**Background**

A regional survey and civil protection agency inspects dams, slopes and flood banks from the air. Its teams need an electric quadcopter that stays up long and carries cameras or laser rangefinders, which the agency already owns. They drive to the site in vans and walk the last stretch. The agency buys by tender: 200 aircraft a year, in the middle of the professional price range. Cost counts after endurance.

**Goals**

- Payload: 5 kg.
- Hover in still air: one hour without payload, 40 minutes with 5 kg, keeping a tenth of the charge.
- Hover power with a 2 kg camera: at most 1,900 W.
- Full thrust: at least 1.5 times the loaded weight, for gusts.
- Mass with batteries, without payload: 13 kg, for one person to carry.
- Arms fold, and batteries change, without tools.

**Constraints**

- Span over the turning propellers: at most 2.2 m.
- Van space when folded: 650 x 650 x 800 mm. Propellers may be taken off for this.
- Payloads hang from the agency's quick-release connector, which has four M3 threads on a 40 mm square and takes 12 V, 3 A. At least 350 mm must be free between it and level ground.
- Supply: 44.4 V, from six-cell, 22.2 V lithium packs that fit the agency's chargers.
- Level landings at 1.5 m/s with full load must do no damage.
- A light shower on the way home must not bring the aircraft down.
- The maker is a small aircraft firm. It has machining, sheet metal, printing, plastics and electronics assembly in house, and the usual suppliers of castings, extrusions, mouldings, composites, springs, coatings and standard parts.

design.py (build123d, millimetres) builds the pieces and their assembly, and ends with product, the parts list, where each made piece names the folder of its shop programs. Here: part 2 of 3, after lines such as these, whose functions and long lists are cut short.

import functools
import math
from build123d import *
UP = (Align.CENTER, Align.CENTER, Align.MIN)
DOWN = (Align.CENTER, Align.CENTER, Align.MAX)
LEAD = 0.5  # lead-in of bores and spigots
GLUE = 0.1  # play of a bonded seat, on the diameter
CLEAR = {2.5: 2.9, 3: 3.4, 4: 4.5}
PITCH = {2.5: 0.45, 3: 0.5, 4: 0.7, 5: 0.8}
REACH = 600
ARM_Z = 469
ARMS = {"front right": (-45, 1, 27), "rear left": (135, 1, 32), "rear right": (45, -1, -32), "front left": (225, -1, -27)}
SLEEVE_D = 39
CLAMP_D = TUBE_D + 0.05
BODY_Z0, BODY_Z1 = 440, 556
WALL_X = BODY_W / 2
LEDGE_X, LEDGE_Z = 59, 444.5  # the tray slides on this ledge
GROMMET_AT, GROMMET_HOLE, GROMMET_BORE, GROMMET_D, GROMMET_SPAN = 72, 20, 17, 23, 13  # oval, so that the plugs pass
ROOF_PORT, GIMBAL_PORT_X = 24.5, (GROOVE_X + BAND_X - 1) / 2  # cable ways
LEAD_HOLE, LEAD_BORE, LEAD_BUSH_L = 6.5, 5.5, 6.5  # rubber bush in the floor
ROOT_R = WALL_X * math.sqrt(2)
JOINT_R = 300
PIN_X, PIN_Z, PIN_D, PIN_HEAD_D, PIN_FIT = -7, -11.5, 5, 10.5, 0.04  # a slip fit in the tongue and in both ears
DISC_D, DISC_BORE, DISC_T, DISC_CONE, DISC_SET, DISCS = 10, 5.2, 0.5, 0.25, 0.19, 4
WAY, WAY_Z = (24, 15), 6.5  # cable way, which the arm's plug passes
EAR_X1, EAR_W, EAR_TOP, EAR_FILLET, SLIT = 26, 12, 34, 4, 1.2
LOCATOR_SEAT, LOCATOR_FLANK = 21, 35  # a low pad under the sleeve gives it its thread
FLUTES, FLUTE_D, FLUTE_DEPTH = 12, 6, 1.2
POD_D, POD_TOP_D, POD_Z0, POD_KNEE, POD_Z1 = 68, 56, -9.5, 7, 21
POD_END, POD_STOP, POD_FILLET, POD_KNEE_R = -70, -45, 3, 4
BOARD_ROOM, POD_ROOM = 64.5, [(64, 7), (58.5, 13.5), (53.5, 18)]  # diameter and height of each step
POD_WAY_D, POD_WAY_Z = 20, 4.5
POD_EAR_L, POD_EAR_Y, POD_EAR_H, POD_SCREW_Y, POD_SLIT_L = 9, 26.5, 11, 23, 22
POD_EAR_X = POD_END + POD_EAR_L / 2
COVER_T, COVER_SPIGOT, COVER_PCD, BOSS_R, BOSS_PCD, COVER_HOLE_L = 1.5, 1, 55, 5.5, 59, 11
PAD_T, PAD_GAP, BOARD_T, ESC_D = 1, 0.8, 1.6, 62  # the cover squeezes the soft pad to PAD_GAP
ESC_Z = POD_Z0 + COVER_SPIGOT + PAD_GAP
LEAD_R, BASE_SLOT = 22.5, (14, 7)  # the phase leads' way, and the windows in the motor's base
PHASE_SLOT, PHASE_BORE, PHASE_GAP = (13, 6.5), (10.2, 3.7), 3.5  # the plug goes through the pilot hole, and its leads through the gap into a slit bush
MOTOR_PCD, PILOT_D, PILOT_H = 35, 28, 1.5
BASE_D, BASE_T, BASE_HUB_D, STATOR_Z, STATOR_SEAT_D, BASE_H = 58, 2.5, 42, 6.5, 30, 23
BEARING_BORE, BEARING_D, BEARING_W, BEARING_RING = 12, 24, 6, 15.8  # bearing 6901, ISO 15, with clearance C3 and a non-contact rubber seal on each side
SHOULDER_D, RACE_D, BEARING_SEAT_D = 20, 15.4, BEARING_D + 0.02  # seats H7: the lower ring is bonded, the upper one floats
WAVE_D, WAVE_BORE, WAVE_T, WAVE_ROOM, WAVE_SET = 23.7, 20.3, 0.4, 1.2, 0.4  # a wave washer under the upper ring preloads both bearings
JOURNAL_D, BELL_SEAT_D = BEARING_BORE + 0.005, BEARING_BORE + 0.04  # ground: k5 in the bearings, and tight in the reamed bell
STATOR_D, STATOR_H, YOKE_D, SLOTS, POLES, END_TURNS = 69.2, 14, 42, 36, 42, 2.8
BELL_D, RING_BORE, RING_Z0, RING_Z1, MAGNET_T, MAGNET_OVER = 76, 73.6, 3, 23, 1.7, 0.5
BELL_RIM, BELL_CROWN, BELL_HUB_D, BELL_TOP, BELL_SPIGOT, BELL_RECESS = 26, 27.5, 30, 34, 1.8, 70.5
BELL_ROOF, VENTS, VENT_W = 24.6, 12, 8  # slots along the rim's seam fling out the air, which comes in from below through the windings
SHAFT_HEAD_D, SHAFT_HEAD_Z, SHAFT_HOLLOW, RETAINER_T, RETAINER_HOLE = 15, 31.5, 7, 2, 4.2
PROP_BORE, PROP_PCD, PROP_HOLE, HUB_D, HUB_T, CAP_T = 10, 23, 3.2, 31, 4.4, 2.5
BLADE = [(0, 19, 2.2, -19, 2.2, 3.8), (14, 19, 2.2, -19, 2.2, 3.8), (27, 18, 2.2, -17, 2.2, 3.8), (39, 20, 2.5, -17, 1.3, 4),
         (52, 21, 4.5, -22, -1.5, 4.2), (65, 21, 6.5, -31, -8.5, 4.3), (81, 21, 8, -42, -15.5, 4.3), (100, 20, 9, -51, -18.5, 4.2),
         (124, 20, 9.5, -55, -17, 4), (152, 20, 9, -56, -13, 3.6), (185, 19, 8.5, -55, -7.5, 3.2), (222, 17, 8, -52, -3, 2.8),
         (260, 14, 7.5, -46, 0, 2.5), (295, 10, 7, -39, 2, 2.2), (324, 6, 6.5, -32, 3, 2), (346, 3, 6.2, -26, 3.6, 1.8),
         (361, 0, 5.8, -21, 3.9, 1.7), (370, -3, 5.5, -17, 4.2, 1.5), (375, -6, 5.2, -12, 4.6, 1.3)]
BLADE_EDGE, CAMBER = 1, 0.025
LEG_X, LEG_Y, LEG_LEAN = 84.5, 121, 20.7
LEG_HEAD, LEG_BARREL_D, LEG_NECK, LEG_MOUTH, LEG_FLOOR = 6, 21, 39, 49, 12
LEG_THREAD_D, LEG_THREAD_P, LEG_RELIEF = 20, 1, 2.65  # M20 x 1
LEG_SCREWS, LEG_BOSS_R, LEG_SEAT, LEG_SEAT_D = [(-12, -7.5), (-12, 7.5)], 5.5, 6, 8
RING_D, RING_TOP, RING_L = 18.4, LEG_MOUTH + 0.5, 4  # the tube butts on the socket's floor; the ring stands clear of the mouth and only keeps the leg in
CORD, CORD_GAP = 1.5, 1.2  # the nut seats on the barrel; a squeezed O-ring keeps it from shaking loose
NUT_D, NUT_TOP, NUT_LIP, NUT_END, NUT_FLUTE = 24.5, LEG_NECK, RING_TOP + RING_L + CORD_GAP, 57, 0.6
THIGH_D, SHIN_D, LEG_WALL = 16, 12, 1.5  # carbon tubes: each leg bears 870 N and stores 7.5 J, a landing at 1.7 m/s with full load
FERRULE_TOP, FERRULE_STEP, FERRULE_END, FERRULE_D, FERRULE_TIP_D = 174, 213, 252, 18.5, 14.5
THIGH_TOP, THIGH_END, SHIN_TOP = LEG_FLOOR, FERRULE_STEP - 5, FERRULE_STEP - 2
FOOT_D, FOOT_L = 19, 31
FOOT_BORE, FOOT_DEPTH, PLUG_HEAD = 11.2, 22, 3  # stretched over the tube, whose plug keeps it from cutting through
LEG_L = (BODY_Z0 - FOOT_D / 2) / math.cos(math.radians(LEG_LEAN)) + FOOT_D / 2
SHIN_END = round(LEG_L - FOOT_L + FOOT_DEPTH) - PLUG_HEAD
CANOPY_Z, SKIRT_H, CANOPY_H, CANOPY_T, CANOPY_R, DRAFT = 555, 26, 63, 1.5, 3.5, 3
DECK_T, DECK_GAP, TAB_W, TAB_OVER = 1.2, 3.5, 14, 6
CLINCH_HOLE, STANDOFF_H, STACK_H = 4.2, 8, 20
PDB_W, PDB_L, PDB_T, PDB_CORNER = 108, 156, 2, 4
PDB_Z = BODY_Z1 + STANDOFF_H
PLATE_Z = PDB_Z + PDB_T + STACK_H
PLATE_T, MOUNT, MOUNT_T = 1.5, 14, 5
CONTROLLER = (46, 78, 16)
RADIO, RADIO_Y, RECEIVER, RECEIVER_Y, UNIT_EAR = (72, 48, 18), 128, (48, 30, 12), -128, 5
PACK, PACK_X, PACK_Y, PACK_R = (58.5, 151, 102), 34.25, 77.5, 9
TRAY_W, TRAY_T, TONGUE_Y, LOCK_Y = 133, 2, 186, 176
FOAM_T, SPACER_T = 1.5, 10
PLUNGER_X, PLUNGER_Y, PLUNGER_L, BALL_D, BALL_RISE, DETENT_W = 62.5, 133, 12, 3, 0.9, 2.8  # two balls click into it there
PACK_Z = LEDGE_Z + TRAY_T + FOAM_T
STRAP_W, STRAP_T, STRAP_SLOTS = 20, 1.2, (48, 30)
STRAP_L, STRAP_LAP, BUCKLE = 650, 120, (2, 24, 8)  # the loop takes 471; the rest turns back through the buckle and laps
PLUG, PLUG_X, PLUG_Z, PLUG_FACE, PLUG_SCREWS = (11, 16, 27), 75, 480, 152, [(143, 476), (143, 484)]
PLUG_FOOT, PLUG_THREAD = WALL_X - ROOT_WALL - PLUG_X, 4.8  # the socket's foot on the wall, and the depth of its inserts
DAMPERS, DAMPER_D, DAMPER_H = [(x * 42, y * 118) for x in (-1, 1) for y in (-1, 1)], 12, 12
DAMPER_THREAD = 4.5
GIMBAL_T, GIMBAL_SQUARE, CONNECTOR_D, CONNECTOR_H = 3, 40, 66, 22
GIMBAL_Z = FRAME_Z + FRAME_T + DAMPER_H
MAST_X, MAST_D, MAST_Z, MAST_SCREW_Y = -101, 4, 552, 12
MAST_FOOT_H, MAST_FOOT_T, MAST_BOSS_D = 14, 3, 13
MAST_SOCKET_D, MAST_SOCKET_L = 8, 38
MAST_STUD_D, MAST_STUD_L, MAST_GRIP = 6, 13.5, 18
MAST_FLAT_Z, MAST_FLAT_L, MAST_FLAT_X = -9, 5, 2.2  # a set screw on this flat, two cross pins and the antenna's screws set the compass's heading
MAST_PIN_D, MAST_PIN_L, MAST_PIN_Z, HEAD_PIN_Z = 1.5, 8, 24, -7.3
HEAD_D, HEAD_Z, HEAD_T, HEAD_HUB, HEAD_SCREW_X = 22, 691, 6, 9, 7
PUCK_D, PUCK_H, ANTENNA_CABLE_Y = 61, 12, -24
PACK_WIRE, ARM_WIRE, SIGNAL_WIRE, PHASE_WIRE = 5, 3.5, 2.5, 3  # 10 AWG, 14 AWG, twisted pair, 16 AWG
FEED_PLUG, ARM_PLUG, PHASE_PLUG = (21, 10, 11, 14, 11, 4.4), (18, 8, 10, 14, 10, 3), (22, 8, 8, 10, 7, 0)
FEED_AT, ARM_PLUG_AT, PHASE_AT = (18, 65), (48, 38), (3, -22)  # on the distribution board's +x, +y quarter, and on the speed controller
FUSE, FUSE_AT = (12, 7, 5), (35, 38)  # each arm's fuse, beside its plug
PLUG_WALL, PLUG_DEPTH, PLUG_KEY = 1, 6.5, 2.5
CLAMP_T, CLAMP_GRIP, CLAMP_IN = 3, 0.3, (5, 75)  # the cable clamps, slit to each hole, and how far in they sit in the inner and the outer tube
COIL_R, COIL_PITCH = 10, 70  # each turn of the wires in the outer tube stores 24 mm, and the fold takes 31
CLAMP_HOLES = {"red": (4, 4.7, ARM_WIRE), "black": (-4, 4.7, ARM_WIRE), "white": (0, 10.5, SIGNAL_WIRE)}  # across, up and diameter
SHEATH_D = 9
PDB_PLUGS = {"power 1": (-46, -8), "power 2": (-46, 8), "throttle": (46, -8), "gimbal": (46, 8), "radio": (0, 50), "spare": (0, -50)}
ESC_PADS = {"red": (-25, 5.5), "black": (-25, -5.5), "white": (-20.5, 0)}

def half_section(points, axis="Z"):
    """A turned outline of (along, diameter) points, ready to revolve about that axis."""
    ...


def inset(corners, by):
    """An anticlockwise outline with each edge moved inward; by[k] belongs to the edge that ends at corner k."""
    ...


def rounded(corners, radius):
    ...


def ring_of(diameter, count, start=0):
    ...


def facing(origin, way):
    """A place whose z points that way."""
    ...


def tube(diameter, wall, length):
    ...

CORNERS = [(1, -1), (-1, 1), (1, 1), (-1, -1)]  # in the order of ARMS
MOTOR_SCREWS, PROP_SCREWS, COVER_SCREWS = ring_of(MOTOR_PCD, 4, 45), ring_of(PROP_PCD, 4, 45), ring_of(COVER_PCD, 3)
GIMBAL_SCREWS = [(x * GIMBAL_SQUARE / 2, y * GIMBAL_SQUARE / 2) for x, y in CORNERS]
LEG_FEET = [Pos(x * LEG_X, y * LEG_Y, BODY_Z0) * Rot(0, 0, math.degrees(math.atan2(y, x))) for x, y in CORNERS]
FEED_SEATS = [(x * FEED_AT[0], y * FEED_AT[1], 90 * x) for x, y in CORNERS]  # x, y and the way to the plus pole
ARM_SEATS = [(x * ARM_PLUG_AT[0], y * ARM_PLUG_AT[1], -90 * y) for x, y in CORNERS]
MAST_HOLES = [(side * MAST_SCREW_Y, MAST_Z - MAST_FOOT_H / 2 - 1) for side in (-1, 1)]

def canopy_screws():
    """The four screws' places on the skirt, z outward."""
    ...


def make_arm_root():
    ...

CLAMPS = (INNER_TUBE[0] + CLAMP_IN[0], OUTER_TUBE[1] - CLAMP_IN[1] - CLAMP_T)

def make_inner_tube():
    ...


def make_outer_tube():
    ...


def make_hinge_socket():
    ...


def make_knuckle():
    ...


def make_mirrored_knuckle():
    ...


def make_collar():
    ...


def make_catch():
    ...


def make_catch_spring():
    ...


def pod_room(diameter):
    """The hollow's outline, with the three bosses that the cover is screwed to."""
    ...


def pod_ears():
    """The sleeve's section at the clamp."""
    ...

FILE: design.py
def make_pod():
    flare = (POD_D - POD_TOP_D) / (POD_Z1 - POD_KNEE)
    mouth = facing((POD_END, 0, 0), (-1, 0, 0))
    with BuildPart() as pod:
        revolve(half_section([(-30, 0), (-30, POD_D), (POD_KNEE, POD_D), (POD_Z1 + 6, POD_TOP_D - 6 * flare), (POD_Z1 + 6, 0)]), Axis.Z)
        fillet(pod.edges().filter_by(GeomType.CIRCLE).sort_by(Axis.Z)[1], POD_KNEE_R)
        with Locations(mouth):
            Cylinder(SLEEVE_D / 2, -POD_END, align=DOWN)
        fillet(pod.edges().filter_by(GeomType.BSPLINE), POD_FILLET)
        split(bisect_by=Plane.XY.offset(POD_Z1), keep=Keep.BOTTOM)
        with BuildSketch(Plane.XZ):  # the sleeve's underside slopes up to the cover
            Polygon((POD_STOP - 12, -SLEEVE_D / 2 - 12), (POD_D, -SLEEVE_D / 2 - 12), (POD_D, POD_Z0), (POD_STOP + POD_Z0 + SLEEVE_D / 2, POD_Z0), align=None)
        extrude(amount=POD_D, both=True, mode=Mode.SUBTRACT)
        extrude(Plane.YZ.offset(POD_END) * pod_ears(), POD_EAR_L)
        with Locations(mouth):
            CounterSinkHole(CLAMP_D / 2, CLAMP_D / 2 + LEAD, POD_STOP - POD_END, 90)
        with Locations((POD_END, 0, 0)):
            Box(2 * POD_SLIT_L, POD_D, SLIT, mode=Mode.SUBTRACT)
        with Locations((POD_EAR_X, -POD_SCREW_Y), (POD_EAR_X, POD_SCREW_Y)):
            Cylinder(CLEAR[2.5] / 2, POD_EAR_H, align=UP, mode=Mode.SUBTRACT)
            Cylinder(1.25, POD_EAR_H, align=DOWN, mode=Mode.SUBTRACT)
        with Locations((POD_EAR_X, 0, -LOCATOR_SEAT)):  # a set screw keeps the pod from turning on the tube
            Cylinder(1.5, 5, align=UP, mode=Mode.SUBTRACT)
        with BuildSketch(Plane.XY.offset(POD_Z0)):
            Circle(BOARD_ROOM / 2)
        extrude(amount=ESC_Z + BOARD_T - POD_Z0, mode=Mode.SUBTRACT)
        for diameter, height in POD_ROOM:
            extrude(Pos(0, 0, POD_Z0) * pod_room(diameter), height - POD_Z0, mode=Mode.SUBTRACT)
        with Locations(facing((POD_STOP, 0, POD_WAY_Z), (1, 0, 0))):
            Cylinder(POD_WAY_D / 2, 22, align=UP, mode=Mode.SUBTRACT)
        with Locations(*[(x, y, POD_Z0) for x, y in COVER_SCREWS]):
            Cylinder(1.25, COVER_HOLE_L, align=UP, mode=Mode.SUBTRACT)
        with BuildSketch(Plane.XY.offset(POD_Z1)):
            Circle(PILOT_D / 2)
            with Locations(*MOTOR_SCREWS):
                Circle(CLEAR[4] / 2)
            with Locations((0, LEAD_R)):
                SlotOverall(*PHASE_SLOT)
                Rectangle(PHASE_GAP, LEAD_R, align=(Align.CENTER, Align.MAX))
        extrude(amount=POD_ROOM[2][1] - POD_Z1 - 1, mode=Mode.SUBTRACT)
    return pod.part


def make_pod_cover():
    spigot = BOARD_ROOM - 0.1
    with BuildPart() as cover:
        revolve(half_section([(-COVER_T, 0), (-COVER_T, POD_D - 1.6), (0.8 - COVER_T, POD_D), (0, POD_D), (0, spigot), (COVER_SPIGOT - 0.3, spigot), (COVER_SPIGOT, spigot - 0.6), (COVER_SPIGOT, 0)]), Axis.Z)
        with Locations(*COVER_SCREWS):
            Hole(CLEAR[2.5] / 2)
    return cover.part


def make_disc(thickness, hole):
    with BuildPart() as disc:
        Cylinder(ESC_D / 2, thickness, align=UP)
        with Locations(*COVER_SCREWS):
            Hole(hole / 2)
    return disc.part


def make_speed_controller():
    return make_disc(BOARD_T, 2.7)


def make_thermal_pad():
    with BuildPart() as pad:
        with BuildSketch():
            Circle(ESC_D / 2)
            with Locations(*COVER_SCREWS):
                Circle(2, mode=Mode.SUBTRACT)
            with PolarLocations(COVER_PCD / 2, 3):
                Rectangle(8, 4, align=(Align.MIN, Align.CENTER), mode=Mode.SUBTRACT)
        extrude(amount=PAD_T)
    return pad.part


# ---- Motors and propellers ----

def make_motor_base():
    pilot, seat, top = PILOT_D - 0.05, STATOR_SEAT_D - 0.05, BASE_H - BEARING_W - WAVE_ROOM
    with BuildPart() as base:
        revolve(half_section([(-PILOT_H, BEARING_SEAT_D + 0.8), (-PILOT_H, pilot - 0.6), (0.3 - PILOT_H, pilot), (0, pilot), (0, BASE_D), (BASE_T, BASE_D), (BASE_T, BASE_HUB_D), (STATOR_Z, BASE_HUB_D),
                              (STATOR_Z, seat), (BASE_H - LEAD, seat), (BASE_H, seat - 2 * LEAD), (BASE_H, BEARING_SEAT_D + 0.8), (BASE_H - 0.4, BEARING_SEAT_D), (top, BEARING_SEAT_D), (top, SHOULDER_D),
                              (BEARING_W, SHOULDER_D), (BEARING_W, BEARING_SEAT_D), (0.4 - PILOT_H, BEARING_SEAT_D)]), Axis.Z)
        with BuildSketch():
            with Locations(*MOTOR_SCREWS):
                Circle(2)
            with PolarLocations(LEAD_R, 4):
                SlotOverall(*BASE_SLOT, rotation=90)
        extrude(amount=STATOR_Z, mode=Mode.SUBTRACT)
    return base.part


def make_bell():
    spigot, low = RING_BORE - 0.05, RING_Z1 - BELL_SPIGOT
    with BuildPart() as bell:
        revolve(half_section([(BASE_H, BEARING_BORE), (BASE_H, RACE_D), (BELL_ROOF, RACE_D), (BELL_ROOF, BELL_RECESS), (low, BELL_RECESS), (low, spigot - 0.6), (low + 0.3, spigot), (RING_Z1, spigot),
                              (RING_Z1, BELL_D), (BELL_RIM - 0.6, BELL_D), (BELL_RIM, BELL_D - 1.2), (BELL_CROWN, BELL_HUB_D), (BELL_TOP - LEAD, BELL_HUB_D), (BELL_TOP, BELL_HUB_D - 1),
                              (BELL_TOP, SHAFT_HEAD_D + 0.4), (SHAFT_HEAD_Z, SHAFT_HEAD_D + 0.4), (SHAFT_HEAD_Z, BEARING_BORE + 0.6), (SHAFT_HEAD_Z - 0.3, BEARING_BORE)]), Axis.Z)
        with Locations(*[(x, y, BELL_TOP) for x, y in PROP_SCREWS]):
            Hole(1.5)
        with BuildSketch(Plane.XY.offset(BELL_ROOF)):
            with PolarLocations(BELL_RECESS / 2, VENTS):
                Rectangle(BELL_D - BELL_RECESS + 2, VENT_W)
        extrude(amount=low - BELL_ROOF, mode=Mode.SUBTRACT)
    return bell.part


def make_rotor_ring():
    with BuildPart() as ring:
        revolve(half_section([(RING_Z0, RING_BORE), (RING_Z0, BELL_D - 0.8), (RING_Z0 + 0.4, BELL_D), (RING_Z1, BELL_D), (RING_Z1, RING_BORE + 0.6), (RING_Z1 - 0.3, RING_BORE)]), Axis.Z)
    return ring.part


def make_motor_shaft():
    spigot, top = PROP_BORE - 0.05, BELL_TOP + HUB_T + CAP_T - 0.5
    with BuildPart() as shaft:
        revolve(half_section([(0.3, 4), (0.3, BEARING_BORE - 1), (0.8, JOURNAL_D), (BASE_H, JOURNAL_D), (BASE_H + 0.5, BELL_SEAT_D), (SHAFT_HEAD_Z, BELL_SEAT_D), (SHAFT_HEAD_Z, SHAFT_HEAD_D), (BELL_TOP - 0.5, SHAFT_HEAD_D),
                              (BELL_TOP - 0.5, spigot), (top - LEAD, spigot), (top, spigot - 2 * LEAD), (top, SHAFT_HOLLOW), (11, SHAFT_HOLLOW), (11, 4)]), Axis.Z)
    return shaft.part


def make_bearing_spacer():
    return tube(RACE_D, (RACE_D - BEARING_BORE - 0.1) / 2, BASE_H - 2 * BEARING_W)


def make_shaft_retainer():
    """Clamps the inner rings only, and its screw is set with threadlocker; the torque goes through the bell."""
    return tube(RACE_D, (RACE_D - RETAINER_HOLE) / 2, RETAINER_T)


def blade_points(radius, y0, z0, y1, z1, thickness):
    """Upper and lower side of a cambered section, from the leading edge (y0, z0) back; the second blade has it turned half round."""
    hub = max(0.0, min(1.0, (52 - abs(radius)) / 25))
    upper, lower = [], []
    for k in range(11):
        t = (1 - math.cos(math.pi * k / 10)) / 2 * 0.7 + 0.03 * k
        foil = hub * (4 * t * (1 - t)) ** 0.45 + (1 - hub) * 2.6 * math.sqrt(t) * (1 - t) if 0 < k < 10 else 0
        y, z = y0 + (y1 - y0) * t, z0 + (z1 - z0) * t + (1 - hub) * CAMBER * (y0 - y1) * 4 * t * (1 - t)
        half = (BLADE_EDGE + (thickness - BLADE_EDGE) * foil) / 2
        upper.append((radius, y, z + half))
        lower.append((radius, y, z - half))
    if radius < 0:
        upper, lower = [[(x, -y, z) for x, y, z in reversed(side)] for side in (upper, lower)]
    return upper, lower


def blade_section(*row):
    (upper, lower), steps = blade_points(*row), list(range(11))
    return Wire([Edge.make_spline(upper, parameters=steps), Edge.make_line(upper[-1], lower[-1]), Edge.make_spline(lower[::-1], parameters=steps), Edge.make_line(lower[0], upper[0])])


BLADE_ROWS = [(-row[0], *row[1:]) for row in BLADE[:0:-1]] + BLADE


@functools.cache
def propeller_blank():
    """The anticlockwise propeller without its holes. Its carbon skin twists first at about 300 Hz, far above the rotor's 62."""
    with BuildPart() as prop:
        add(Solid.make_loft([blade_section(*row) for row in BLADE_ROWS]))
        Cylinder(HUB_D / 2, HUB_T, align=UP)
    return prop.part


@functools.cache
def make_anticlockwise_propeller():
    with BuildPart() as prop:
        add(propeller_blank())
        Cylinder(PROP_BORE / 2, 3 * HUB_T, mode=Mode.SUBTRACT)
        with Locations(*PROP_SCREWS):
            Cylinder(PROP_HOLE / 2, 3 * HUB_T, mode=Mode.SUBTRACT)
    return prop.part


def make_clockwise_propeller():
    with BuildPart() as prop:
        add(mirror(make_anticlockwise_propeller(), Plane.XZ, mode=Mode.PRIVATE))
    return prop.part


def make_propeller_cap():
    with BuildPart() as cap:
        with BuildSketch():
            Circle(HUB_D / 2)
            Circle(PROP_BORE / 2 + 0.15, mode=Mode.SUBTRACT)
            with Locations(*PROP_SCREWS):
                Circle(CLEAR[3] / 2, mode=Mode.SUBTRACT)
            with PolarLocations(10.5, 4):
                Circle(2.2, mode=Mode.SUBTRACT)
        extrude(amount=CAP_T)
    return cap.part


# ---- Legs: z up along the leg from the body's underside, x outward ----

def leg_socket_turned():
    """The socket's barrel, from its mouth up to its head: outside, then bore."""
    bore, neck = THIGH_D + GLUE, LEG_THREAD_D - 1.6
    return ([(-LEG_MOUTH, neck), (0.8 - LEG_MOUTH, LEG_THREAD_D), (-LEG_NECK - LEG_RELIEF, LEG_THREAD_D), (-LEG_NECK - LEG_RELIEF, neck), (-LEG_NECK, neck), (-LEG_NECK, LEG_BARREL_D), (-LEG_HEAD, LEG_BARREL_D)],
            [(-LEG_FLOOR, 0), (-LEG_FLOOR, bore), (0.3 - LEG_MOUTH, bore), (-LEG_MOUTH, bore + 0.6)])


def leg_seats():
    """The head's inner corners are stepped down for the screws."""
    with BuildSketch() as seats:
        with Locations(*[(x - LEG_SEAT_D, y + math.copysign(LEG_SEAT_D, y)) for x, y in LEG_SCREWS]):
            RectangleRounded(3 * LEG_SEAT_D, 3 * LEG_SEAT_D, LEG_SEAT_D / 2)
    return seats.sketch


def make_leg_socket():
    outside, bore = leg_socket_turned()
    level = Rot(0, LEG_LEAN, 0)
    with BuildPart() as socket:
        revolve(half_section([*outside, (-LEG_HEAD, 0), *bore]), Axis.Z)
        with BuildSketch(Plane.XY.offset(-LEG_HEAD)):
            reach = LEG_BARREL_D / 2 + 1
            (x, y), radius = LEG_SCREWS[1], LEG_BOSS_R
            add(rounded([(reach, -reach), (reach, reach), (x - radius - 0.5, y + radius + 0.5), (x - radius - 0.5, -y - radius - 0.5)], radius))
        extrude(amount=LEG_HEAD + 9)
        split(bisect_by=Plane(level), keep=Keep.BOTTOM)
        with Locations(*[level * Pos(x, y, -LEG_SEAT) for x, y in LEG_SCREWS]):
            Cylinder(CLEAR[4] / 2, LEG_SEAT, align=UP, mode=Mode.SUBTRACT)
        extrude(level * Pos(0, 0, -LEG_SEAT) * leg_seats(), -12, mode=Mode.SUBTRACT)
    return socket.part


def leg_nut_turned():
    lip, bore = -NUT_LIP, THIGH_D + 0.3
    return ([(-NUT_END, NUT_D - 2), (1 - NUT_END, NUT_D), (-NUT_TOP - 4, NUT_D), (-NUT_TOP - 3.2, NUT_D - 1.6), (-NUT_TOP, NUT_D - 1.6)],
            [(-NUT_TOP, LEG_THREAD_D), (lip + LEG_RELIEF, LEG_THREAD_D), (lip + LEG_RELIEF, LEG_THREAD_D + 0.4), (lip, LEG_THREAD_D + 0.4), (lip, bore), (-NUT_END, bore)])


def make_leg_nut():
    outside, bore = leg_nut_turned()
    with BuildPart() as nut:
        revolve(half_section([*outside, *bore]), Axis.Z)
        with BuildSketch(Plane.XY.offset(-NUT_END)):
            with PolarLocations(NUT_D / 2 - NUT_FLUTE + FLUTE_D / 2, FLUTES):
                Circle(FLUTE_D / 2)
        extrude(amount=NUT_END - NUT_TOP, mode=Mode.SUBTRACT)
    return nut.part


def make_leg_ring():
    return tube(RING_D, (RING_D - THIGH_D - GLUE) / 2, RING_L)


def make_upper_leg():
    return tube(THIGH_D, LEG_WALL, THIGH_END - THIGH_TOP)


def make_lower_leg():
    return tube(SHIN_D, LEG_WALL, SHIN_END - SHIN_TOP)


def make_leg_ferrule():
    wide, narrow = THIGH_D + GLUE, SHIN_D + GLUE
    with BuildPart() as ferrule:
        revolve(half_section([(-FERRULE_END, narrow + 0.6), (-FERRULE_END, FERRULE_TIP_D - 0.8), (0.4 - FERRULE_END, FERRULE_TIP_D), (-FERRULE_STEP, FERRULE_TIP_D), (2 - FERRULE_STEP, FERRULE_D),
                              (-FERRULE_TOP - 0.4, FERRULE_D), (-FERRULE_TOP, FERRULE_D - 0.8), (-FERRULE_TOP, wide + 0.6), (-FERRULE_TOP - 0.3, wide), (-THIGH_END, wide), (-THIGH_END, 9),
                              (-SHIN_TOP, 9), (-SHIN_TOP, narrow), (0.3 - FERRULE_END, narrow)]), Axis.Z)
    return ferrule.part


def make_foot():
    with BuildPart() as foot:
        with BuildSketch(Plane.XZ):
            with BuildLine():
                toe = CenterArc((0, FOOT_D / 2), FOOT_D / 2, -90, 90)
                floor = LEG_L - SHIN_END - PLUG_HEAD
                Polyline(toe @ 1, (FOOT_D / 2, FOOT_L), (FOOT_BORE / 2, FOOT_L), (FOOT_BORE / 2, floor), (0, floor), toe @ 0)
            make_face()
        revolve(axis=Axis.Z)
    return foot.part


# ---- Mast ----

def make_mast_foot():
    """x from the body's wall; z from the foot's top."""
    out, half = MAST_X + WALL_X, MAST_SCREW_Y + 5
    with BuildPart() as foot:
        with BuildSketch() as plan:
            Rectangle(MAST_FOOT_T, 2 * half, align=(Align.MAX, Align.CENTER))
            Rectangle(-out, MAST_BOSS_D, align=(Align.MAX, Align.CENTER))
            with Locations((out, 0)):
                Circle(MAST_BOSS_D / 2)
            fillet([v for v in plan.vertices() if abs(v.X + MAST_FOOT_T) < 0.01 and abs(v.Y) < half - 1], 2.6)
            with Locations((out, 0)):
                Circle(MAST_STUD_D / 2, mode=Mode.SUBTRACT)
        extrude(amount=-MAST_FOOT_H)
        with Locations(facing((out, 0, MAST_FLAT_Z), (-1, 0, 0))):
            Cylinder(1.5, MAST_BOSS_D, align=UP, mode=Mode.SUBTRACT)
        with Locations(*[facing((0, y, z - MAST_Z), (1, 0, 0)) for y, z in MAST_HOLES]):
            Cylinder(CLEAR[3] / 2, MAST_FOOT_T + 1, align=DOWN, mode=Mode.SUBTRACT)
    return foot.part


def make_mast_socket():
    bore, floor, stud = MAST_D + GLUE, MAST_SOCKET_L - MAST_GRIP, MAST_STUD_D - PIN_FIT
    with BuildPart() as socket:
        revolve(half_section([(-MAST_STUD_L, 0), (-MAST_STUD_L, stud - 2 * LEAD), (LEAD - MAST_STUD_L, stud), (0, stud), (0, MAST_SOCKET_D), (MAST_SOCKET_L - 3, MAST_SOCKET_D),
                              (MAST_SOCKET_L, MAST_SOCKET_D - 2), (MAST_SOCKET_L, bore), (floor, bore), (floor, 0)]), Axis.Z)
        with Locations((-MAST_FLAT_X, 0, MAST_FLAT_Z)):
            Box(MAST_STUD_D, MAST_STUD_D, MAST_FLAT_L, align=(Align.MAX, Align.CENTER, Align.CENTER), mode=Mode.SUBTRACT)
        with Locations(facing((0, 0, MAST_PIN_Z), (0, 1, 0))):
            Cylinder(MAST_PIN_HOLE / 2, MAST_SOCKET_D + 1, mode=Mode.SUBTRACT)
    return socket.part


MAST_ROD = (MAST_Z + MAST_SOCKET_L - MAST_GRIP, HEAD_Z - 1.5)
MAST_PINS, MAST_PIN_HOLE = (MAST_Z + MAST_PIN_Z, HEAD_Z + HEAD_PIN_Z), MAST_PIN_D + 0.05
HEAD_SCREWS = [(-HEAD_SCREW_X, 0), (HEAD_SCREW_X, 0)]


def make_mast_rod():
    with BuildPart() as rod:
        Cylinder(MAST_D / 2, MAST_ROD[1] - MAST_ROD[0], align=UP)
        with Locations(*[facing((0, 0, z - MAST_ROD[0]), (0, 1, 0)) for z in MAST_PINS]):
            Cylinder(MAST_PIN_HOLE / 2, MAST_D + 1, mode=Mode.SUBTRACT)
    return rod.part


def make_mast_head():
    bore, floor = MAST_D + GLUE, MAST_ROD[1] - HEAD_Z
    with BuildPart() as head:
        revolve(half_section([(0, 0), (0, HEAD_D), (1.5 - HEAD_T, HEAD_D), (-HEAD_T, HEAD_D - 3), (-HEAD_T, HEAD_HUB), (-HEAD_T - 3, HEAD_HUB - 2), (-HEAD_T - 3, bore), (floor, bore), (floor, 0)]), Axis.Z)
        with Locations(*HEAD_SCREWS):
            Hole(CLEAR[2.5] / 2)
        with Locations(facing((0, 0, HEAD_PIN_Z), (0, 1, 0))):
            Cylinder(MAST_PIN_HOLE / 2, HEAD_HUB + 1, mode=Mode.SUBTRACT)
    return head.part


# ---- Bought parts ----

def make_screw(d, length, head="cap"):
    across, high, key = {"cap": {2.5: (4.5, 2.5, 2), 3: (5.5, 3, 2.5), 4: (7, 4, 3)}, "button": {3: (5.7, 1.65, 2), 4: (7.6, 2.2, 2.5)}}[head][d]
    crown = [(0.9 * high, across), (high, 0.91 * across)] if head == "cap" else [(0.15 * high, across), (0.4 * high, 0.91 * across), (0.75 * high, 0.7 * across), (high, 0.45 * across)]
    with BuildPart() as screw:
        revolve(half_section([(-length, 0), (-length, 0.77 * d), (0.12 * d - length, d), (0, d), (0, across), *crown, (high, 0)]), Axis.Z)
        with BuildSketch(Plane.XY.offset(high)):
            RegularPolygon(key / 2, 6, major_radius=False)
        extrude(amount=-0.55 * high, mode=Mode.SUBTRACT)
    return screw.part


def make_set_screw(length):
    with BuildPart() as screw:
        revolve(half_section([(-length, 0), (-length, 2.3), (0.35 - length, 3), (0, 3), (0, 0)]), Axis.Z)
        with BuildSketch():
            RegularPolygon(0.75, 6, major_radius=False)
        extrude(amount=-1.6, mode=Mode.SUBTRACT)
    return screw.part


def make_round(points):
    with BuildPart() as part:
        revolve(half_section(points), Axis.Z)
    return part.part


def make_dowel(d, length):
    return make_round([(0, 0), (0, 0.8 * d), (0.1 * d, d), (length - 0.1 * d, d), (length, 0.8 * d), (length, 0)])


def make_nut():
    with BuildPart() as nut:
        with BuildSketch():
            RegularPolygon(2.75, 6, major_radius=False, rotation=30)
        extrude(amount=2.4)
        revolve(half_section([(0, 3), (0, 5.4), (0.4, 6.6), (2, 6.6), (2.4, 5.4), (2.4, 3)]), Axis.Z, mode=Mode.INTERSECT)
    return nut.part


def make_o_ring():
    with BuildPart() as ring:
        Torus((THIGH_D + CORD) / 2, CORD / 2)
    return ring.part


def make_tube_plug():
    core, rib = SHIN_D - 2 * LEG_WALL - 1.6, SHIN_D - 2 * LEG_WALL + 0.04
    ribs = [point for z in (2.5, 5.5, 8.5) for point in ((z, core), (z, rib), (z + 0.6, rib), (z + 1.5, core))]
    return make_round([(-PLUG_HEAD, 0), (-PLUG_HEAD, SHIN_D - 2), (1 - PLUG_HEAD, SHIN_D), (0, SHIN_D), (0, core), *ribs, (ribs[-1][0], 0)])


def make_clinch_nut():
    return make_round([(-0.9, 3), (-0.9, CLINCH_HOLE), (0, CLINCH_HOLE), (0, 6.3), (1.5, 6.3), (1.5, 3)])


def make_grommet():
    with BuildPart() as grommet:
        for z, width, height in ((-1.8, GROMMET_D, 1.8), (0, GROMMET_HOLE, DECK_T), (DECK_T, GROMMET_D, 1.8)):
            with BuildSketch(Plane.XY.offset(z)):
                SlotCenterToCenter(GROMMET_SPAN, width, rotation=90)
                SlotCenterToCenter(GROMMET_SPAN, GROMMET_BORE, rotation=90, mode=Mode.SUBTRACT)
            extrude(amount=height)
    return grommet.part


def make_phase_bush():
    """Slit along one side, so that it goes round the three leads; it lines the pod's top and the motor's base."""
    with BuildPart() as bush:
        for over, height in ((0.9, -1), (0.3, POD_Z1 - POD_ROOM[2][1] + BASE_T)):
            with BuildSketch():
                SlotOverall(PHASE_SLOT[0] + over, PHASE_SLOT[1] + over)
                SlotOverall(*PHASE_BORE, mode=Mode.SUBTRACT)
            extrude(amount=height)
    return bush.part


def make_disc_spring():
    """At its free height."""
    return make_round([(0, DISC_D), (DISC_T, DISC_D), (DISC_T + DISC_CONE, DISC_BORE), (DISC_CONE, DISC_BORE)])


def make_wave_washer():
    """Three waves, drawn WAVE_SET higher than their room."""
    rise, steps = WAVE_ROOM + WAVE_SET - WAVE_T, 6
    strip = Plane.XZ * Pos((WAVE_D + WAVE_BORE) / 4, WAVE_T / 2) * Face.make_rect((WAVE_D - WAVE_BORE) / 2, WAVE_T)
    with BuildPart() as washer:
        for wave in range(3):
            loft([Rot(0, 0, 120 * (wave + k / steps)) * Pos(0, 0, rise * math.sin(math.pi * k / steps) ** 2) * strip for k in range(steps + 1)])
    return washer.part


def make_plunger():
    """The face that the ball stands out of is at z = 0."""
    with BuildPart() as plunger:
        revolve(half_section([(-PLUNGER_L, 0), (-PLUNGER_L, 4), (LEAD - PLUNGER_L, 5), (-LEAD, 5), (0, 4), (0, 0)]), Axis.Z)
        with Locations((0, 0, BALL_RISE - BALL_D / 2)):
            Sphere(BALL_D / 2)
        with BuildSketch(Plane.XY.offset(-PLUNGER_L)):
            RegularPolygon(1.25, 6, major_radius=False)
        extrude(amount=2, mode=Mode.SUBTRACT)
    return plunger.part


def keyed(length, width, inward=0.0):
    """A plug's section, with the two corners at its minus end cut off."""
    half = [(length / 2, width / 2), (PLUG_KEY - length / 2, width / 2), (-length / 2, width / 2 - PLUG_KEY)]
    return rounded(inset([*half, *[(x, -y) for x, y in reversed(half)]], inward), 2 - inward)


def make_board_socket(size):
    length, width, height, _, pitch, hole = size
    with BuildPart() as socket:
        extrude(keyed(length, width), height)
        extrude(Pos(0, 0, height) * keyed(length, width, PLUG_WALL), -PLUG_DEPTH, mode=Mode.SUBTRACT)
        if hole:
            with GridLocations(pitch, 1, 2, 1):
                Cylinder(hole / 2 - 0.1, PDB_T + 1, align=DOWN)
    return socket.part


def make_board_plug(size):
    length, width, seat, height, _, _ = size
    with BuildPart() as plug:
        extrude(Pos(0, 0, seat) * keyed(length, width), height)
        extrude(Pos(0, 0, seat) * keyed(length, width, PLUG_WALL - 0.025), -PLUG_DEPTH)  # tight in its socket
    return plug.part


def make_arm_fuse():
    """A body between two end caps, which are soldered flat to the board."""
    length, width, height = FUSE
    with BuildPart() as fuse:
        with Locations((0, 0, 0.2)):
            Box(length - 2, width - 0.4, height - 0.4, align=UP)
        with GridLocations(length - 2.5, 1, 2, 1):
            Box(2.5, width, height, align=UP)
    return fuse.part


def make_cable_bush():
    tight, flange = LEAD_HOLE + 0.3, LEAD_HOLE + 1
    return make_round([(-1, LEAD_BORE), (-1, flange), (0, flange), (0, tight), (LEAD_BUSH_L - 0.5, tight), (LEAD_BUSH_L, tight - 0.6), (LEAD_BUSH_L, LEAD_BORE)])


def make_damper():
    return make_round([(0, 3), (0, DAMPER_D), (2, DAMPER_D), (DAMPER_H / 2, DAMPER_D - 2), (DAMPER_H - 2, DAMPER_D), (DAMPER_H, DAMPER_D), (DAMPER_H, 3),
                       (DAMPER_H - DAMPER_THREAD, 3), (DAMPER_H - DAMPER_THREAD, 0), (DAMPER_THREAD, 0), (DAMPER_THREAD, 3)])


def make_thumb_screw():
    with BuildPart() as screw:
        revolve(half_section([(-10, 0), (-10, 3), (-9.5, 4), (0, 4), (0, 8), (6, 8), (6, 13), (6.5, 14), (13, 14), (14, 12), (14, 0)]), Axis.Z)
        with PolarLocations(7.4, 18):
            with Locations((0, 0, 10)):
                Cylinder(0.8, 9, mode=Mode.SUBTRACT)
    return screw.part


def make_post(height, stud):
    with BuildPart() as post:
        with BuildSketch():
            RegularPolygon(2.75, 6, major_radius=False)
        extrude(amount=height)
        Cylinder(1.5, stud, align=DOWN)
        with Locations((0, 0, height)):
            Cylinder(1.5, 9, align=DOWN, mode=Mode.SUBTRACT)
    return post.part


def make_stator():
    with BuildPart() as stator:
        with BuildSketch():
            Circle(YOKE_D / 2)
            with PolarLocations(STATOR_D / 2 - 0.5, SLOTS):
                Rectangle(0.9, 4.4)
                Rectangle((STATOR_D - YOKE_D) / 2, 2, align=(Align.MAX, Align.CENTER))
            Circle(STATOR_SEAT_D / 2, mode=Mode.SUBTRACT)
        extrude(amount=STATOR_H)
        with BuildSketch(Plane.XY.offset(-END_TURNS)):
            with PolarLocations(YOKE_D / 2 + 0.5, SLOTS):
                Polygon((0, -1.6), (11.5, -2.2), (11.5, 2.2), (0, 1.6), align=None)
        extrude(amount=STATOR_H + 2 * END_TURNS)
    return stator.part


def make_magnets():
    outer = RING_BORE / 2 - 0.025
    with BuildPart() as magnets:
        with BuildSketch():
            Circle(outer)
            Circle(outer - MAGNET_T, mode=Mode.SUBTRACT)
        extrude(amount=STATOR_H + 2 * MAGNET_OVER)
        with Locations((0, 0, 1)):
            with PolarLocations(outer - 1, POLES):
                Box(4, 0.8, STATOR_H + 2, align=UP, mode=Mode.SUBTRACT)
    return magnets.part


def make_pack():
    """Shrink-wrapped pouch cells; the wrap leaves a window in the end that the leads come from."""
    with BuildPart() as pack:
        Box(*PACK, align=UP)
        fillet(pack.edges().filter_by(Axis.Z), PACK_R)
        fillet(pack.edges().group_by(Axis.Z)[0] + pack.edges().group_by(Axis.Z)[-1], 3)
        with BuildSketch(Plane.XZ.offset(PACK[1] / 2)):
            with Locations((0, PACK[2] / 2 + 3)):
                RectangleRounded(26, PACK[2] - 22, 9)
        extrude(amount=-1.5, mode=Mode.SUBTRACT)
    return pack.part


def make_strap():
    """Over both packs, back under them, and woven through the tray."""
    side, top, over, under = PACK_X + PACK[0] / 2 + STRAP_T / 2, PACK_Z + PACK[2] + STRAP_T / 2, LEDGE_Z + TRAY_T + FOAM_T / 2, LEDGE_Z - STRAP_T / 2
    half = [(STRAP_SLOTS[1], over), (STRAP_SLOTS[1], under), (STRAP_SLOTS[0], under), (STRAP_SLOTS[0], over), (side - 3, over), (side, over + 3), (side, top - 1.5), (side - 1.5, top)]
    line = [*half, *[(-x, z) for x, z in reversed(half)]]
    with BuildPart() as strap:
        with BuildSketch(Plane.XZ):
            Polygon(*inset(line, -STRAP_T / 2), align=None)
            Polygon(*inset(line, STRAP_T / 2), align=None, mode=Mode.SUBTRACT)
            with Locations((0, top + STRAP_T)):
                Rectangle(STRAP_LAP, STRAP_T)
        extrude(amount=STRAP_W / 2, both=True)
        with Locations((side + STRAP_T / 2, 0, top - BUCKLE[2])):
            Box(*BUCKLE)
    return strap.part


def make_power_plug():
    with BuildPart() as plug:
        with BuildSketch(Plane.XZ):
            RectangleRounded(PLUG[0], PLUG[2], 2)
        extrude(amount=PLUG[1])
        with BuildSketch(Plane.XZ):
            RectangleRounded(PLUG[0] - 2.95, PLUG[2] - 2.95, 1.5)  # tight in its socket
        extrude(amount=-8)
    return plug.part

def make_power_socket():
    """Its face looks towards -y; the foot with two brass inserts is on +x."""
    with BuildPart() as socket:
        with BuildSketch(Plane.XZ):
            RectangleRounded(PLUG[0], PLUG[2], 2)
        extrude(amount=-22)
        with Locations((0, PLUG_FACE - PLUG_SCREWS[0][0], (PLUG_SCREWS[0][1] + PLUG_SCREWS[1][1]) / 2 - PLUG_Z)):
            Box(PLUG_FOOT, 9, 13.6, align=(Align.MIN, Align.CENTER, Align.CENTER))
        with BuildSketch(Plane.XZ):
            RectangleRounded(PLUG[0] - 3, PLUG[2] - 3, 1.5)
        extrude(amount=-8, mode=Mode.SUBTRACT)
        with Locations(*[facing((PLUG_FOOT, PLUG_FACE - y, z - PLUG_Z), (1, 0, 0)) for y, z in PLUG_SCREWS]):
            Cylinder(1.5, PLUG_THREAD, align=DOWN, mode=Mode.SUBTRACT)
    return socket.part


def make_case(size, ears=False):
    with BuildPart() as case:
        with BuildSketch():
            RectangleRounded(size[0], size[1], 4)
        extrude(amount=size[2])
        chamfer(case.edges().group_by(Axis.Z)[-1], 1.5)
        if ears:
            with BuildSketch():
                SlotOverall(size[0] + 4 * UNIT_EAR, 2 * UNIT_EAR)
                with Locations((-size[0] / 2 - UNIT_EAR, 0), (size[0] / 2 + UNIT_EAR, 0)):
                    Circle(CLEAR[3] / 2, mode=Mode.SUBTRACT)
            extrude(amount=2)
    return case.part


def make_gimbal_connector():
    with BuildPart() as connector:
        revolve(half_section([(0, 0), (0, CONNECTOR_D), (-8, CONNECTOR_D), (-8, 52), (-CONNECTOR_H, 52), (-CONNECTOR_H, 42), (-12, 42), (-12, 0)]), Axis.Z)
        with Locations(*GIMBAL_SCREWS):
            Cylinder(1.5, 7, align=DOWN, mode=Mode.SUBTRACT)
    return connector.part


def make_antenna():
    with BuildPart() as puck:
        with BuildSketch(Plane.XZ):
            with BuildLine():
                rim = Polyline((0, PUCK_H), (0, 0), (PUCK_D / 2 - 5, 0), (PUCK_D / 2, 2), (PUCK_D / 2, PUCK_H - 3.5))
                ThreePointArc(rim @ 1, (PUCK_D / 4, PUCK_H - 0.8), rim @ 0)
            make_face()
        revolve(axis=Axis.Z)
        with Locations(*HEAD_SCREWS):
            Cylinder(1.25, PUCK_H / 2, align=UP, mode=Mode.SUBTRACT)
    return puck.part


# ---- Places ----

ALONG = Rot(0, 90, 0)  # z along the arm, x downward
FLIP, FLIP_Y = Rot(180, 0, 0), Rot(0, 180, 0)
ARM_AT = [Pos(0, 0, ARM_Z) * Rot(0, 0, heading) for heading, _, _ in ARMS.values()]
HANDS = [hand for _, hand, _ in ARMS.values()]
SIDES = [Location() if hand > 0 else FLIP for hand in HANDS]
ROOTS = [arm * Pos(ROOT_R, 0) * side * Rot(0, 0, 45) for arm, side in zip(ARM_AT, SIDES)]
JOINTS = [arm * Pos(JOINT_R, 0) for arm in ARM_AT]
CATCHES = [joint * side for joint, side in zip(JOINTS, SIDES)]
PODS = [arm * Pos(REACH, 0) for arm in ARM_AT]
MOTORS = [pod * Pos(0, 0, POD_Z1) for pod in PODS]
ROTORS = [motor * Rot(0, 0, blade - heading) for motor, (heading, _, blade) in zip(MOTORS, ARMS.values())]
LEGS = [foot * Rot(0, -LEG_LEAN, 0) for foot in LEG_FEET]
ENDS = [Location(), Rot(0, 0, 180)]
FEEDS, OUTLETS = [[Pos(x, y, PDB_Z + PDB_T) * Rot(0, 0, turn) for x, y, turn in seats] for seats in (FEED_SEATS, ARM_SEATS)]
PHASES = [pod * Pos(*PHASE_AT, ESC_Z + BOARD_T) for pod in PODS]
PIVOTS = [joint * Pos(PIN_X, 0, PIN_Z) * Rot(-90, 0, 0) for joint in JOINTS]  # z is the joint's y
PLUGS = [Pos(x * PLUG_X, y * PLUG_FACE, PLUG_Z) * Rot(0, 0, 90 + 90 * y) for x, y in CORNERS]


def moved(place, point):
    return [round(v, 2) for v in (place * Pos(*point)).position]


def aimed(place, way):
    return [round(v, 5) for v in (place * Pos(*way)).position - place.position]


def cable(d, colour, *stops):
    """A cable through stops of body, point and, where it matters, direction."""
    points = [Vector(stop[1]) for stop in stops]
    ways = [Vector(stop[2]) if len(stop) > 2 else (points[min(k + 1, len(points) - 1)] - points[k]).normalized() + (points[k] - points[k - 1]).normalized() if 0 < k < len(points) - 1
            else points[1] - points[0] if k == 0 else points[k] - points[k - 1] for k, stop in enumerate(stops)]
    return {"d": d, "finish": f"{colour} plastic", "through": [[stop[0], [round(v, 2) for v in p], [round(v, 3) for v in w.normalized()]] for stop, p, w in zip(stops, points, ways)]}


def fixed(place, *points):
    """Stops on the frame, given in that place's coordinates; six numbers are a point and its direction."""
    return carried("frame", place, *points)


def carried(body, place, *points):
    return [(body, moved(place, p[:3]), aimed(place, p[3:])) if len(p) > 3 else (body, moved(place, p)) for p in points]


def coiled(start, turns, y, z):
    """Stops along turns of wire in a tube, between two points at its top."""
    return [(start + COIL_PITCH * k / 4, y + side, z + up) for k, (up, side) in enumerate(ring_of(2 * COIL_R, 4) * turns) if k]


def arm_wires(k, name):
    """The speed controller's own lead, from its plug on the distribution board through grommet, root, tubes and fold: two spare turns for the fold, one to draw the controller out."""
    arm, body, well, wires = ARM_AT[k], f"{name} arm", (GROMMET_AT - 2.5) * math.sqrt(2), []
    *_, seat, height, pitch, _ = ARM_PLUG
    top, deck = PDB_Z + PDB_T + seat + height - ARM_Z, BODY_Z1 - ARM_Z
    for (colour, (hole_y, hole_z, d)), pole in zip(CLAMP_HOLES.items(), (1, -1, 0)):
        (ex, ey), up = ESC_PADS[colour], hole_z - (2 if hole_y else 4.5)
        near, far, twist, lay = 0.55 * hole_y * HANDS[k], 0.55 * hole_y, 0.55 * hole_y * (HANDS[k] < 0), (0.65 * hole_y, up - 4)
        held = [[(r + step, hand * hole_y, hole_z, 1, 0, 0) for step in (-2, CLAMP_T + 2)] for r, hand in zip(CLAMPS, (HANDS[k], 1))]
        wires.append(cable(d, colour, *fixed(OUTLETS[k], (pole * pitch / 2, 0, seat + height, 0, 0, 1)),
                           *fixed(arm, (well - 17, near - 3 * HANDS[k], top + 12 + up, 1, 0, 0), (well + up, near, deck + 12, 0, 0, -1), (well + up, near, 22, 0, 0, -1),
                                  (ROOT_R, near, up, 1, 0, 0), *held[0], (JOINT_R - 85, (near + far) / 2, hole_z + twist), (JOINT_R - 33, far, up + 2.8, 1, 0, 0)),
                           *carried(body, arm, (JOINT_R + 21, far, up + 2.8, 1, 0, 0), *coiled(JOINT_R + 31, 2, *lay), *held[1], *coiled(CLAMPS[1] + 8, 1, *lay),
                                    (REACH + ex - 12, hole_y, hole_z, 1, 0, 0), (REACH + ex, ey, ESC_Z + BOARD_T, 0, 0, -1))))
    wires.append(cable(SHEATH_D, "black", *fixed(arm, (JOINT_R - 33, 0, WAY_Z, 1, 0, 0)), *carried(body, arm, (JOINT_R + 21, 0, WAY_Z, 1, 0, 0))))
    _, width, seat, height, pitch, _ = PHASE_PLUG
    (x, y), level = PHASE_AT, ESC_Z + BOARD_T + seat + height - PHASE_WIRE
    for pole in (-1, 0, 1):
        lay = pole * (PHASE_WIRE + 0.2)
        wires.append(cable(PHASE_WIRE, "black", *carried(body, PODS[k], (x + pole * pitch, y + width / 2, level, 0, 1, 0), (lay - 3, 0, level, 0, 1, 0), (lay, LEAD_R - 3 * PHASE_WIRE, level, 0, 1, 0),
                                                         (lay, LEAD_R, level + 3 * PHASE_WIRE, 0, 0, 1), (lay, LEAD_R, POD_Z1 + STATOR_Z - END_TURNS, 0, 0, 1))))
    return wires


def bay_wires(end):
    """At one end of the bay: the packs' leads, and each socket's pair to its plug on the distribution board, whose copper puts the two packs in series."""
    face, plug, rear, top, board = 1.5 - PACK_Y - PACK[1] / 2, -PLUG_FACE - PLUG[1], 22 - PLUG_FACE, PACK_Z + PACK[2] - 16, PDB_Z + PDB_T
    high, low, out, back = PLUG_Z + 6, PLUG_Z - 6, (0, -1, 0), (0, 1, 0)
    leads = [(PACK_WIRE, "red", (-42, face, top, *out), (-38, -174, top + 2), (-28, -192, 520), (-40, -202, 492), (-62, -200, high - 3), (-PLUG_X, plug, high, *back)),
             (PACK_WIRE, "black", (-30, face, top - 8, *out), (-27, -176, top - 16), (-36, -192, 486), (-60, -198, low - 3), (-PLUG_X, plug, low, *back)),
             (PACK_WIRE, "red", (38, face, top, *out), (42, -178, top - 4), (60, -196, 500), (73, -194, low + 2), (PLUG_X, plug, low, *back)),
             (PACK_WIRE, "black", (28, face, top - 3, *out), (32, -182, top - 12), (56, -206, 506), (78, -196, high + 1), (PLUG_X, plug, high, *back)),
             (2, "red", (-36, face, 492, *out), (-48, -168, 496), (-62, -160, 486), (-67, -146, 474)),
             (2, "red", (40, face, 494, *out), (36, -166, 484), (26, -164, 464), (22, face - 1.5, 458))]
    *_, seat, height, pitch, _ = FEED_PLUG
    for side, colours in ((1, ("red", "black")), (-1, ("black", "red"))):
        for colour, z, outer in zip(colours, (low, high), (-1, 1)):
            x, y, pole, crest = side * (GROMMET_AT + 2.8 * outer), -GROMMET_AT - GROMMET_SPAN / 2 - 2.5, -FEED_AT[1] - outer * pitch / 2, board + seat + height + 3 * PACK_WIRE
            leads.append((PACK_WIRE, colour, (side * PLUG_X, rear, z, *back), (x, y - 11 - 4 * outer, 505), (x, y, BODY_Z1 - 14, 0, 0, 1), (x, y, BODY_Z1 + 22, 0, 0, 1),
                          (side * (FEED_AT[0] + GROMMET_AT) / 2, (y + pole) / 2 - 2 * outer, crest, -side, 0.2, 0), (side * FEED_AT[0], pole, board + seat + height, 0, 0, -1)))
    return [cable(d, colour, *fixed(end, *points)) for d, colour, *points in leads]


def avionics_wires():
    board, level, side, nose = PDB_Z + PDB_T, PLATE_Z + PLATE_T + MOUNT_T + 7, CONTROLLER[0] / 2, CONTROLLER[1] / 2
    well, wall, down, up = (GROMMET_AT + 1, GROMMET_AT - GROMMET_SPAN + 2), -WALL_X - 2.4, (0, 0, -1), (0, 0, 1)
    runs = [(3, (*PDB_PLUGS[name], board, *up), (PDB_PLUGS[name][0], PDB_PLUGS[name][1], level - 18, *up), (math.copysign(side, PDB_PLUGS[name][0]), PDB_PLUGS[name][1], level, -PDB_PLUGS[name][0], 0, 0))
            for name in ("power 1", "power 2", "throttle")]
    runs += [(3, (*PDB_PLUGS["gimbal"], board, *up), (62, 20, board + 18), (70, 46, board + 12), (*well, BODY_Z1 + 2, *down), (*well, 530, *down), (GIMBAL_PORT_X, 30, 490),
              (GIMBAL_PORT_X, 0, BODY_Z0 + 12, *down), (GIMBAL_PORT_X, 0, BODY_Z0 - 1, *down), (58, 0, GIMBAL_Z - 4, -1, 0, 0), (CONNECTOR_D / 2, 0, GIMBAL_Z - 4, -1, 0, 0)),
             (2.5, (*PDB_PLUGS["radio"], board, *up), (0, 62, board + 16, 0, 1, 0), (0, 92, PDB_Z + 6, 0, 1, 0), (0, RADIO_Y - RADIO[1] / 2, PDB_Z + 6, 0, 1, 0)),
             (3, (7, nose, level, 0, 1, 0), (7, 80, level - 10), (7, RADIO_Y - RADIO[1] / 2, PDB_Z + 10, 0, 1, 0)),
             (3, (0, -nose, level, 0, -1, 0), (0, -84, level - 10), (0, RECEIVER_Y + RECEIVER[1] / 2, PDB_Z + 6, 0, -1, 0)),
             (3, (-side, ANTENNA_CABLE_Y, level, -1, 0, 0), (-68, ANTENNA_CABLE_Y, level - 4), (wall, ANTENNA_CABLE_Y, BODY_Z1 + 8, *down), (wall, ANTENNA_CABLE_Y, CANOPY_Z - 3, *down),
              (wall - 9.5, ANTENNA_CABLE_Y, CANOPY_Z - 12.5, -1, 0, 0), (wall - 19, ANTENNA_CABLE_Y, CANOPY_Z - 3, *up), (MAST_X - 4, -14, 580), (MAST_X - 8, -8, 618), (MAST_X - 2, -5, 660), (MAST_X, -15, HEAD_Z, *up))]
    return [cable(d, "black", *fixed(Location(), *points)) for d, *points in runs]


def harness():
    return [*(wire for k, name in enumerate(ARMS) for wire in arm_wires(k, name)), *(wire for end in ENDS for wire in bay_wires(end)), *avionics_wires()]


def copies(name, count, first=1):
    return [f"{name}-{k}" for k in range(first, first + count)]


def each(name, k, count=1):
    """The copies of a piece that belong to arm, leg or end k."""
    return copies(name, count, k * count + 1)


def knuckle_of(k):
    return f"Knuckle-{k + 1}" if HANDS[k] > 0 else f"Mirrored knuckle-{k - 1}"


def propeller_of(k):
    return f"Clockwise propeller-{k + 1}" if HANDS[k] > 0 else f"Anticlockwise propeller-{k - 1}"


def put(names, way=None, travel=0, place=Location()):
    step = {"put": [names] if isinstance(names, str) else names}
    return {**step, "from": aimed(place, way), "travel": travel} if way else step


def outer_arm_steps(k):
    n, pod, catch, up, down = k + 1, PODS[k], CATCHES[k], (0, 0, 1), (0, 0, -1)
    bearing = lambda j: [f"Bearing outer ring-{2 * k + j}", f"Bearing inner ring-{2 * k + j}"]
    rotor = [put(f"Bell-{n}"), put(f"Motor shaft-{n}", up, 45), put(f"Rotor ring-{n}", down, 35), put(f"Magnets-{n}", down, 35)]
    motor = [put(f"Motor base-{n}"), put(bearing(1), down, 15), put(f"Bearing spacer-{n}", up, 25), put(f"Wave washer-{n}", up, 15), put(bearing(2), up, 15), put(f"Stator-{n}", up, 25),
             {"group": f"rotor {n}", "steps": rotor}, put(f"@rotor {n}", up, 45), put(f"Shaft retainer-{n}", down, 15), put(f"Shaft screw-{n}", down, 20)]
    locator = [put(f"Locating screw-{n}"), put(f"Lock nut-{n}", up, 10)]
    lined = [put(f"Outer tube-{n}"), put(f"Cable clamp-{n + 4}", (1, 0, 0), 85, pod)]
    wired = [put(f"Speed controller-{n}"), put(f"Phase socket-{n}", up, 10), put(f"Phase plug-{n}", up, 12)]
    return [put(f"Pod-{n}"), {"group": f"motor {n}", "steps": motor}, put(f"@motor {n}", up, 20), put(f"Phase bush-{n}", down, 40), put(each("Motor screw", k, 4), down, 45),
            {"group": f"controller {n}", "steps": wired}, put(f"@controller {n}", down, 35),
            {"group": f"outer tube {n}", "steps": lined}, put(f"@outer tube {n}", (-1, 0, 0), 35, pod), put(f"Set screw-{n}", down, 15), put(each("Pod clamp screw", k, 2), up, 25),
            put(f"Thermal pad-{n}", down, 20), put(f"Pod cover-{n}", down, 20), put(each("Cover screw", k, 2), down, 20), put(f"Cover spacer-{n}", down, 10), put(f"Outboard screw-{n}", down, 20),
            put(knuckle_of(k), (-1, 0, 0), 50, pod), {"group": f"locator {n}", "steps": locator}, put(f"@locator {n}", down, 15), put(f"Ear screw-{n}", (0, 1, 0), 30, catch)]


def arm_steps(k):
    """A whole arm with its root and its lead, which is built and run on the bench and goes onto the body as one."""
    n, arm, out, back, across = k + 1, ARM_AT[k], (1, 0, 0), (-1, 0, 0), (0, 1, 0)
    pin = [put(f"Hinge pin-{n}"), *[put(disc, (0, 0, -1), 25, PIVOTS[k]) for disc in each("Disc spring", k, DISCS)[::-1]]]
    return [put(f"Hinge socket-{n}"), put(f"Inner tube-{n}", back, 35, arm), put(f"Cross pin-{n + 4}", across, 45, arm), put(each("Friction washer", k, 2), out, 20, arm),
            {"group": f"outer arm {n}", "steps": outer_arm_steps(k)}, put(f"@outer arm {n}", out, 40, arm), {"group": f"pivot {n}", "steps": pin}, put(f"@pivot {n}", across, 40, arm),
            put(f"Collar-{n}", back, 175, arm), put(f"Catch spring-{n}", across, 15, CATCHES[k]), put(f"Catch-{n}", across, 15, CATCHES[k]), put(f"Catch pin-{n}", (0, 0, 1), 30),
            put(f"Cable clamp-{n}", back, 15, arm), put(f"Arm root-{n}", back, 50, arm), put(f"Cross pin-{n}", (0, HANDS[k], 0), 45, arm)]


def leg_steps(k):
    n, leg, up, down = k + 1, LEGS[k], (0, 0, 1), (0, 0, -1)
    return [put(f"Leg ferrule-{n}"), put(f"Lower leg-{n}", down, 50, leg), put(f"Tube plug-{n}", down, 15, leg), put(f"Foot-{n}", down, 30, leg),
            put(f"Upper leg-{n}", up, 45, leg), put(f"Leg nut-{n}", up, 55, leg), put(f"O-ring-{n}", up, 50, leg), put(f"Leg ring-{n}", up, 50, leg)]


def assembly_order():
    up, down = (0, 0, 1), (0, 0, -1)
    steps = [put("Body-1"), put(copies("Clinch nut", 2, 5), (1, 0, 0), 10), put("Cable bush-1", up, 10), put(copies("Tray stop", 2), down, 15),
             put("Middle window cover-1", (-1, 0, 0), 10), put("Middle window cover-2", (1, 0, 0), 10)]
    for k, (x, y) in enumerate(CORNERS):
        n = k + 1
        steps += [put(f"Power socket-{n}", (0, y, 0), 40), put(each("Socket screw", k, 2), (x, 0, 0), 15),
                  put(f"Leg socket-{n}", down, 20), put(each("Leg screw", k, 2), down, 20), put(each("Root dowel", k, 2), (x, 0, 0), 15), put(f"End window cover-{n}", (x, 0, 0), 10)]
    steps += [put("Mast foot-1", (-1, 0, 0), 20), put(copies("Mast screw", 2), (-1, 0, 0), 25)]
    for k, (x, _) in enumerate(CORNERS):
        steps += [{"group": f"arm {k + 1}", "steps": arm_steps(k)}, put(f"@arm {k + 1}", (x, 0, 0), 20), put(each("Root screw", k, 4), (x, 0, 0), 20)]
    for n in (1, 2):
        steps += [{"group": f"bar {n}", "steps": [put(f"Tray bar-{n}"), put(f"Tray bush-{n}", up, 15)]}, put(f"@bar {n}", down, 15)]
    payload = [put("Gimbal plate-1"), put("Gimbal connector-1", down, 20), put(copies("Connector screw", 4), up, 15), put(copies("Damper", 4), down, 15), put(copies("Damper screw", 4), up, 15),
               put("Payload frame-1", down, 30), put(copies("Frame screw", 4), down, 15)]
    steps += [put(copies("Payload post", 4), down, 15), {"group": "payload frame", "steps": payload}, put("@payload frame", down, 40), put(copies("Frame screw", 4, 5), down, 15)]
    for k, leg in enumerate(LEGS):
        steps += [{"group": f"leg {k + 1}", "steps": leg_steps(k)}, put(f"@leg {k + 1}", down, 50, leg)]
    deck = [put("Deck-1"), put(copies("Standoff", 8), down, 15), *[put(f"Clinch nut-{k + 1}", down, 8, place) for k, place in enumerate(canopy_screws())], put(copies("Grommet", 4), up, 10)]
    board = [put("Distribution board-1"), put(copies("Feed socket", 4) + copies("Arm socket", 4) + copies("Arm fuse", 4), up, 10)]
    mast = [put("Mast socket-1"), put("Mast rod-1", up, 25), put("Mast head-1", up, 15), put(copies("Mast pin", 2), (0, 1, 0), 15), put("Antenna-1", up, 15), put(copies("Antenna screw", 2), down, 15)]
    tray = [put("Tray-1"), put(copies("Pack pad", 4), up, 10), put(copies("Tab pad", 4), up, 15), put(["Pack-1", "Pack-3"], up, 20), put(copies("Pack spacer", 2), (-1, 0, 0), 20), put(["Pack-2", "Pack-4"], (-1, 0, 0), 20),
            {"put": copies("Strap", 2), "in_place": "threaded"}]
    steps += [{"group": "deck", "steps": deck}, put("@deck", up, 20), put(copies("Deck screw", 8), up, 15), {"group": "board", "steps": board}, put("@board", up, 20), put(copies("Stack post", 4), up, 15),
              put("Controller plate-1", up, 15), put(copies("Plate screw", 4), up, 15), put(copies("Foam mount", 4), up, 10), put("Flight controller-1", up, 15),
              put(["Data radio-1", "Receiver-1"], up, 20), put(copies("Radio screw", 4), up, 25), put(copies("Feed plug", 4) + copies("Arm plug", 4), up, 15),
              {"group": "mast", "steps": mast}, put("@mast", up, 20), put("Mast set screw-1", (-1, 0, 0), 15),
              {"group": "tray", "steps": tray}, put("@tray", (0, -1, 0), 380), put(copies("Ball plunger", 2), down, 15),
              *[{"put": [f"Thumb screw-{n}"], "path": [[0, 0, 15], [0, y * 60, 0]]} for n, y in ((1, 1), (2, -1))],
              put(["Power plug-1", "Power plug-4"], (0, -1, 0), 20), put(["Power plug-2", "Power plug-3"], (0, 1, 0), 20),
              {"put": ["Canopy-1"], "path": [[0, 0, 58], [240, 0, 0]]}, *[put(f"Canopy screw-{k + 1}", up, 15, place) for k, place in enumerate(canopy_screws())]]
    for k in range(4):
        steps += [put(propeller_of(k), up, 30), put(f"Propeller cap-{k + 1}", up, 15), put(each("Propeller screw", k, 4), up, 25)]
    return steps


def made(name, material, finish, **more):
    return {name: {"folder": name.lower().replace(" ", "_"), "material": material, "finish": finish, **more}}


def thread(male, d, start, end, pitch=None):
    return {"male": male, "d": d, "pitch": pitch or PITCH[d], "from": list(start), "to": list(end)}


if __name__ == "__main__":
    knuckle, mirrored_knuckle, catch, catch_spring = make_knuckle(), make_mirrored_knuckle(), make_catch(), make_catch_spring()
    root, inner_tube, outer_tube, hinge_socket, collar = make_arm_root(), make_inner_tube(), make_outer_tube(), make_hinge_socket(), make_collar()
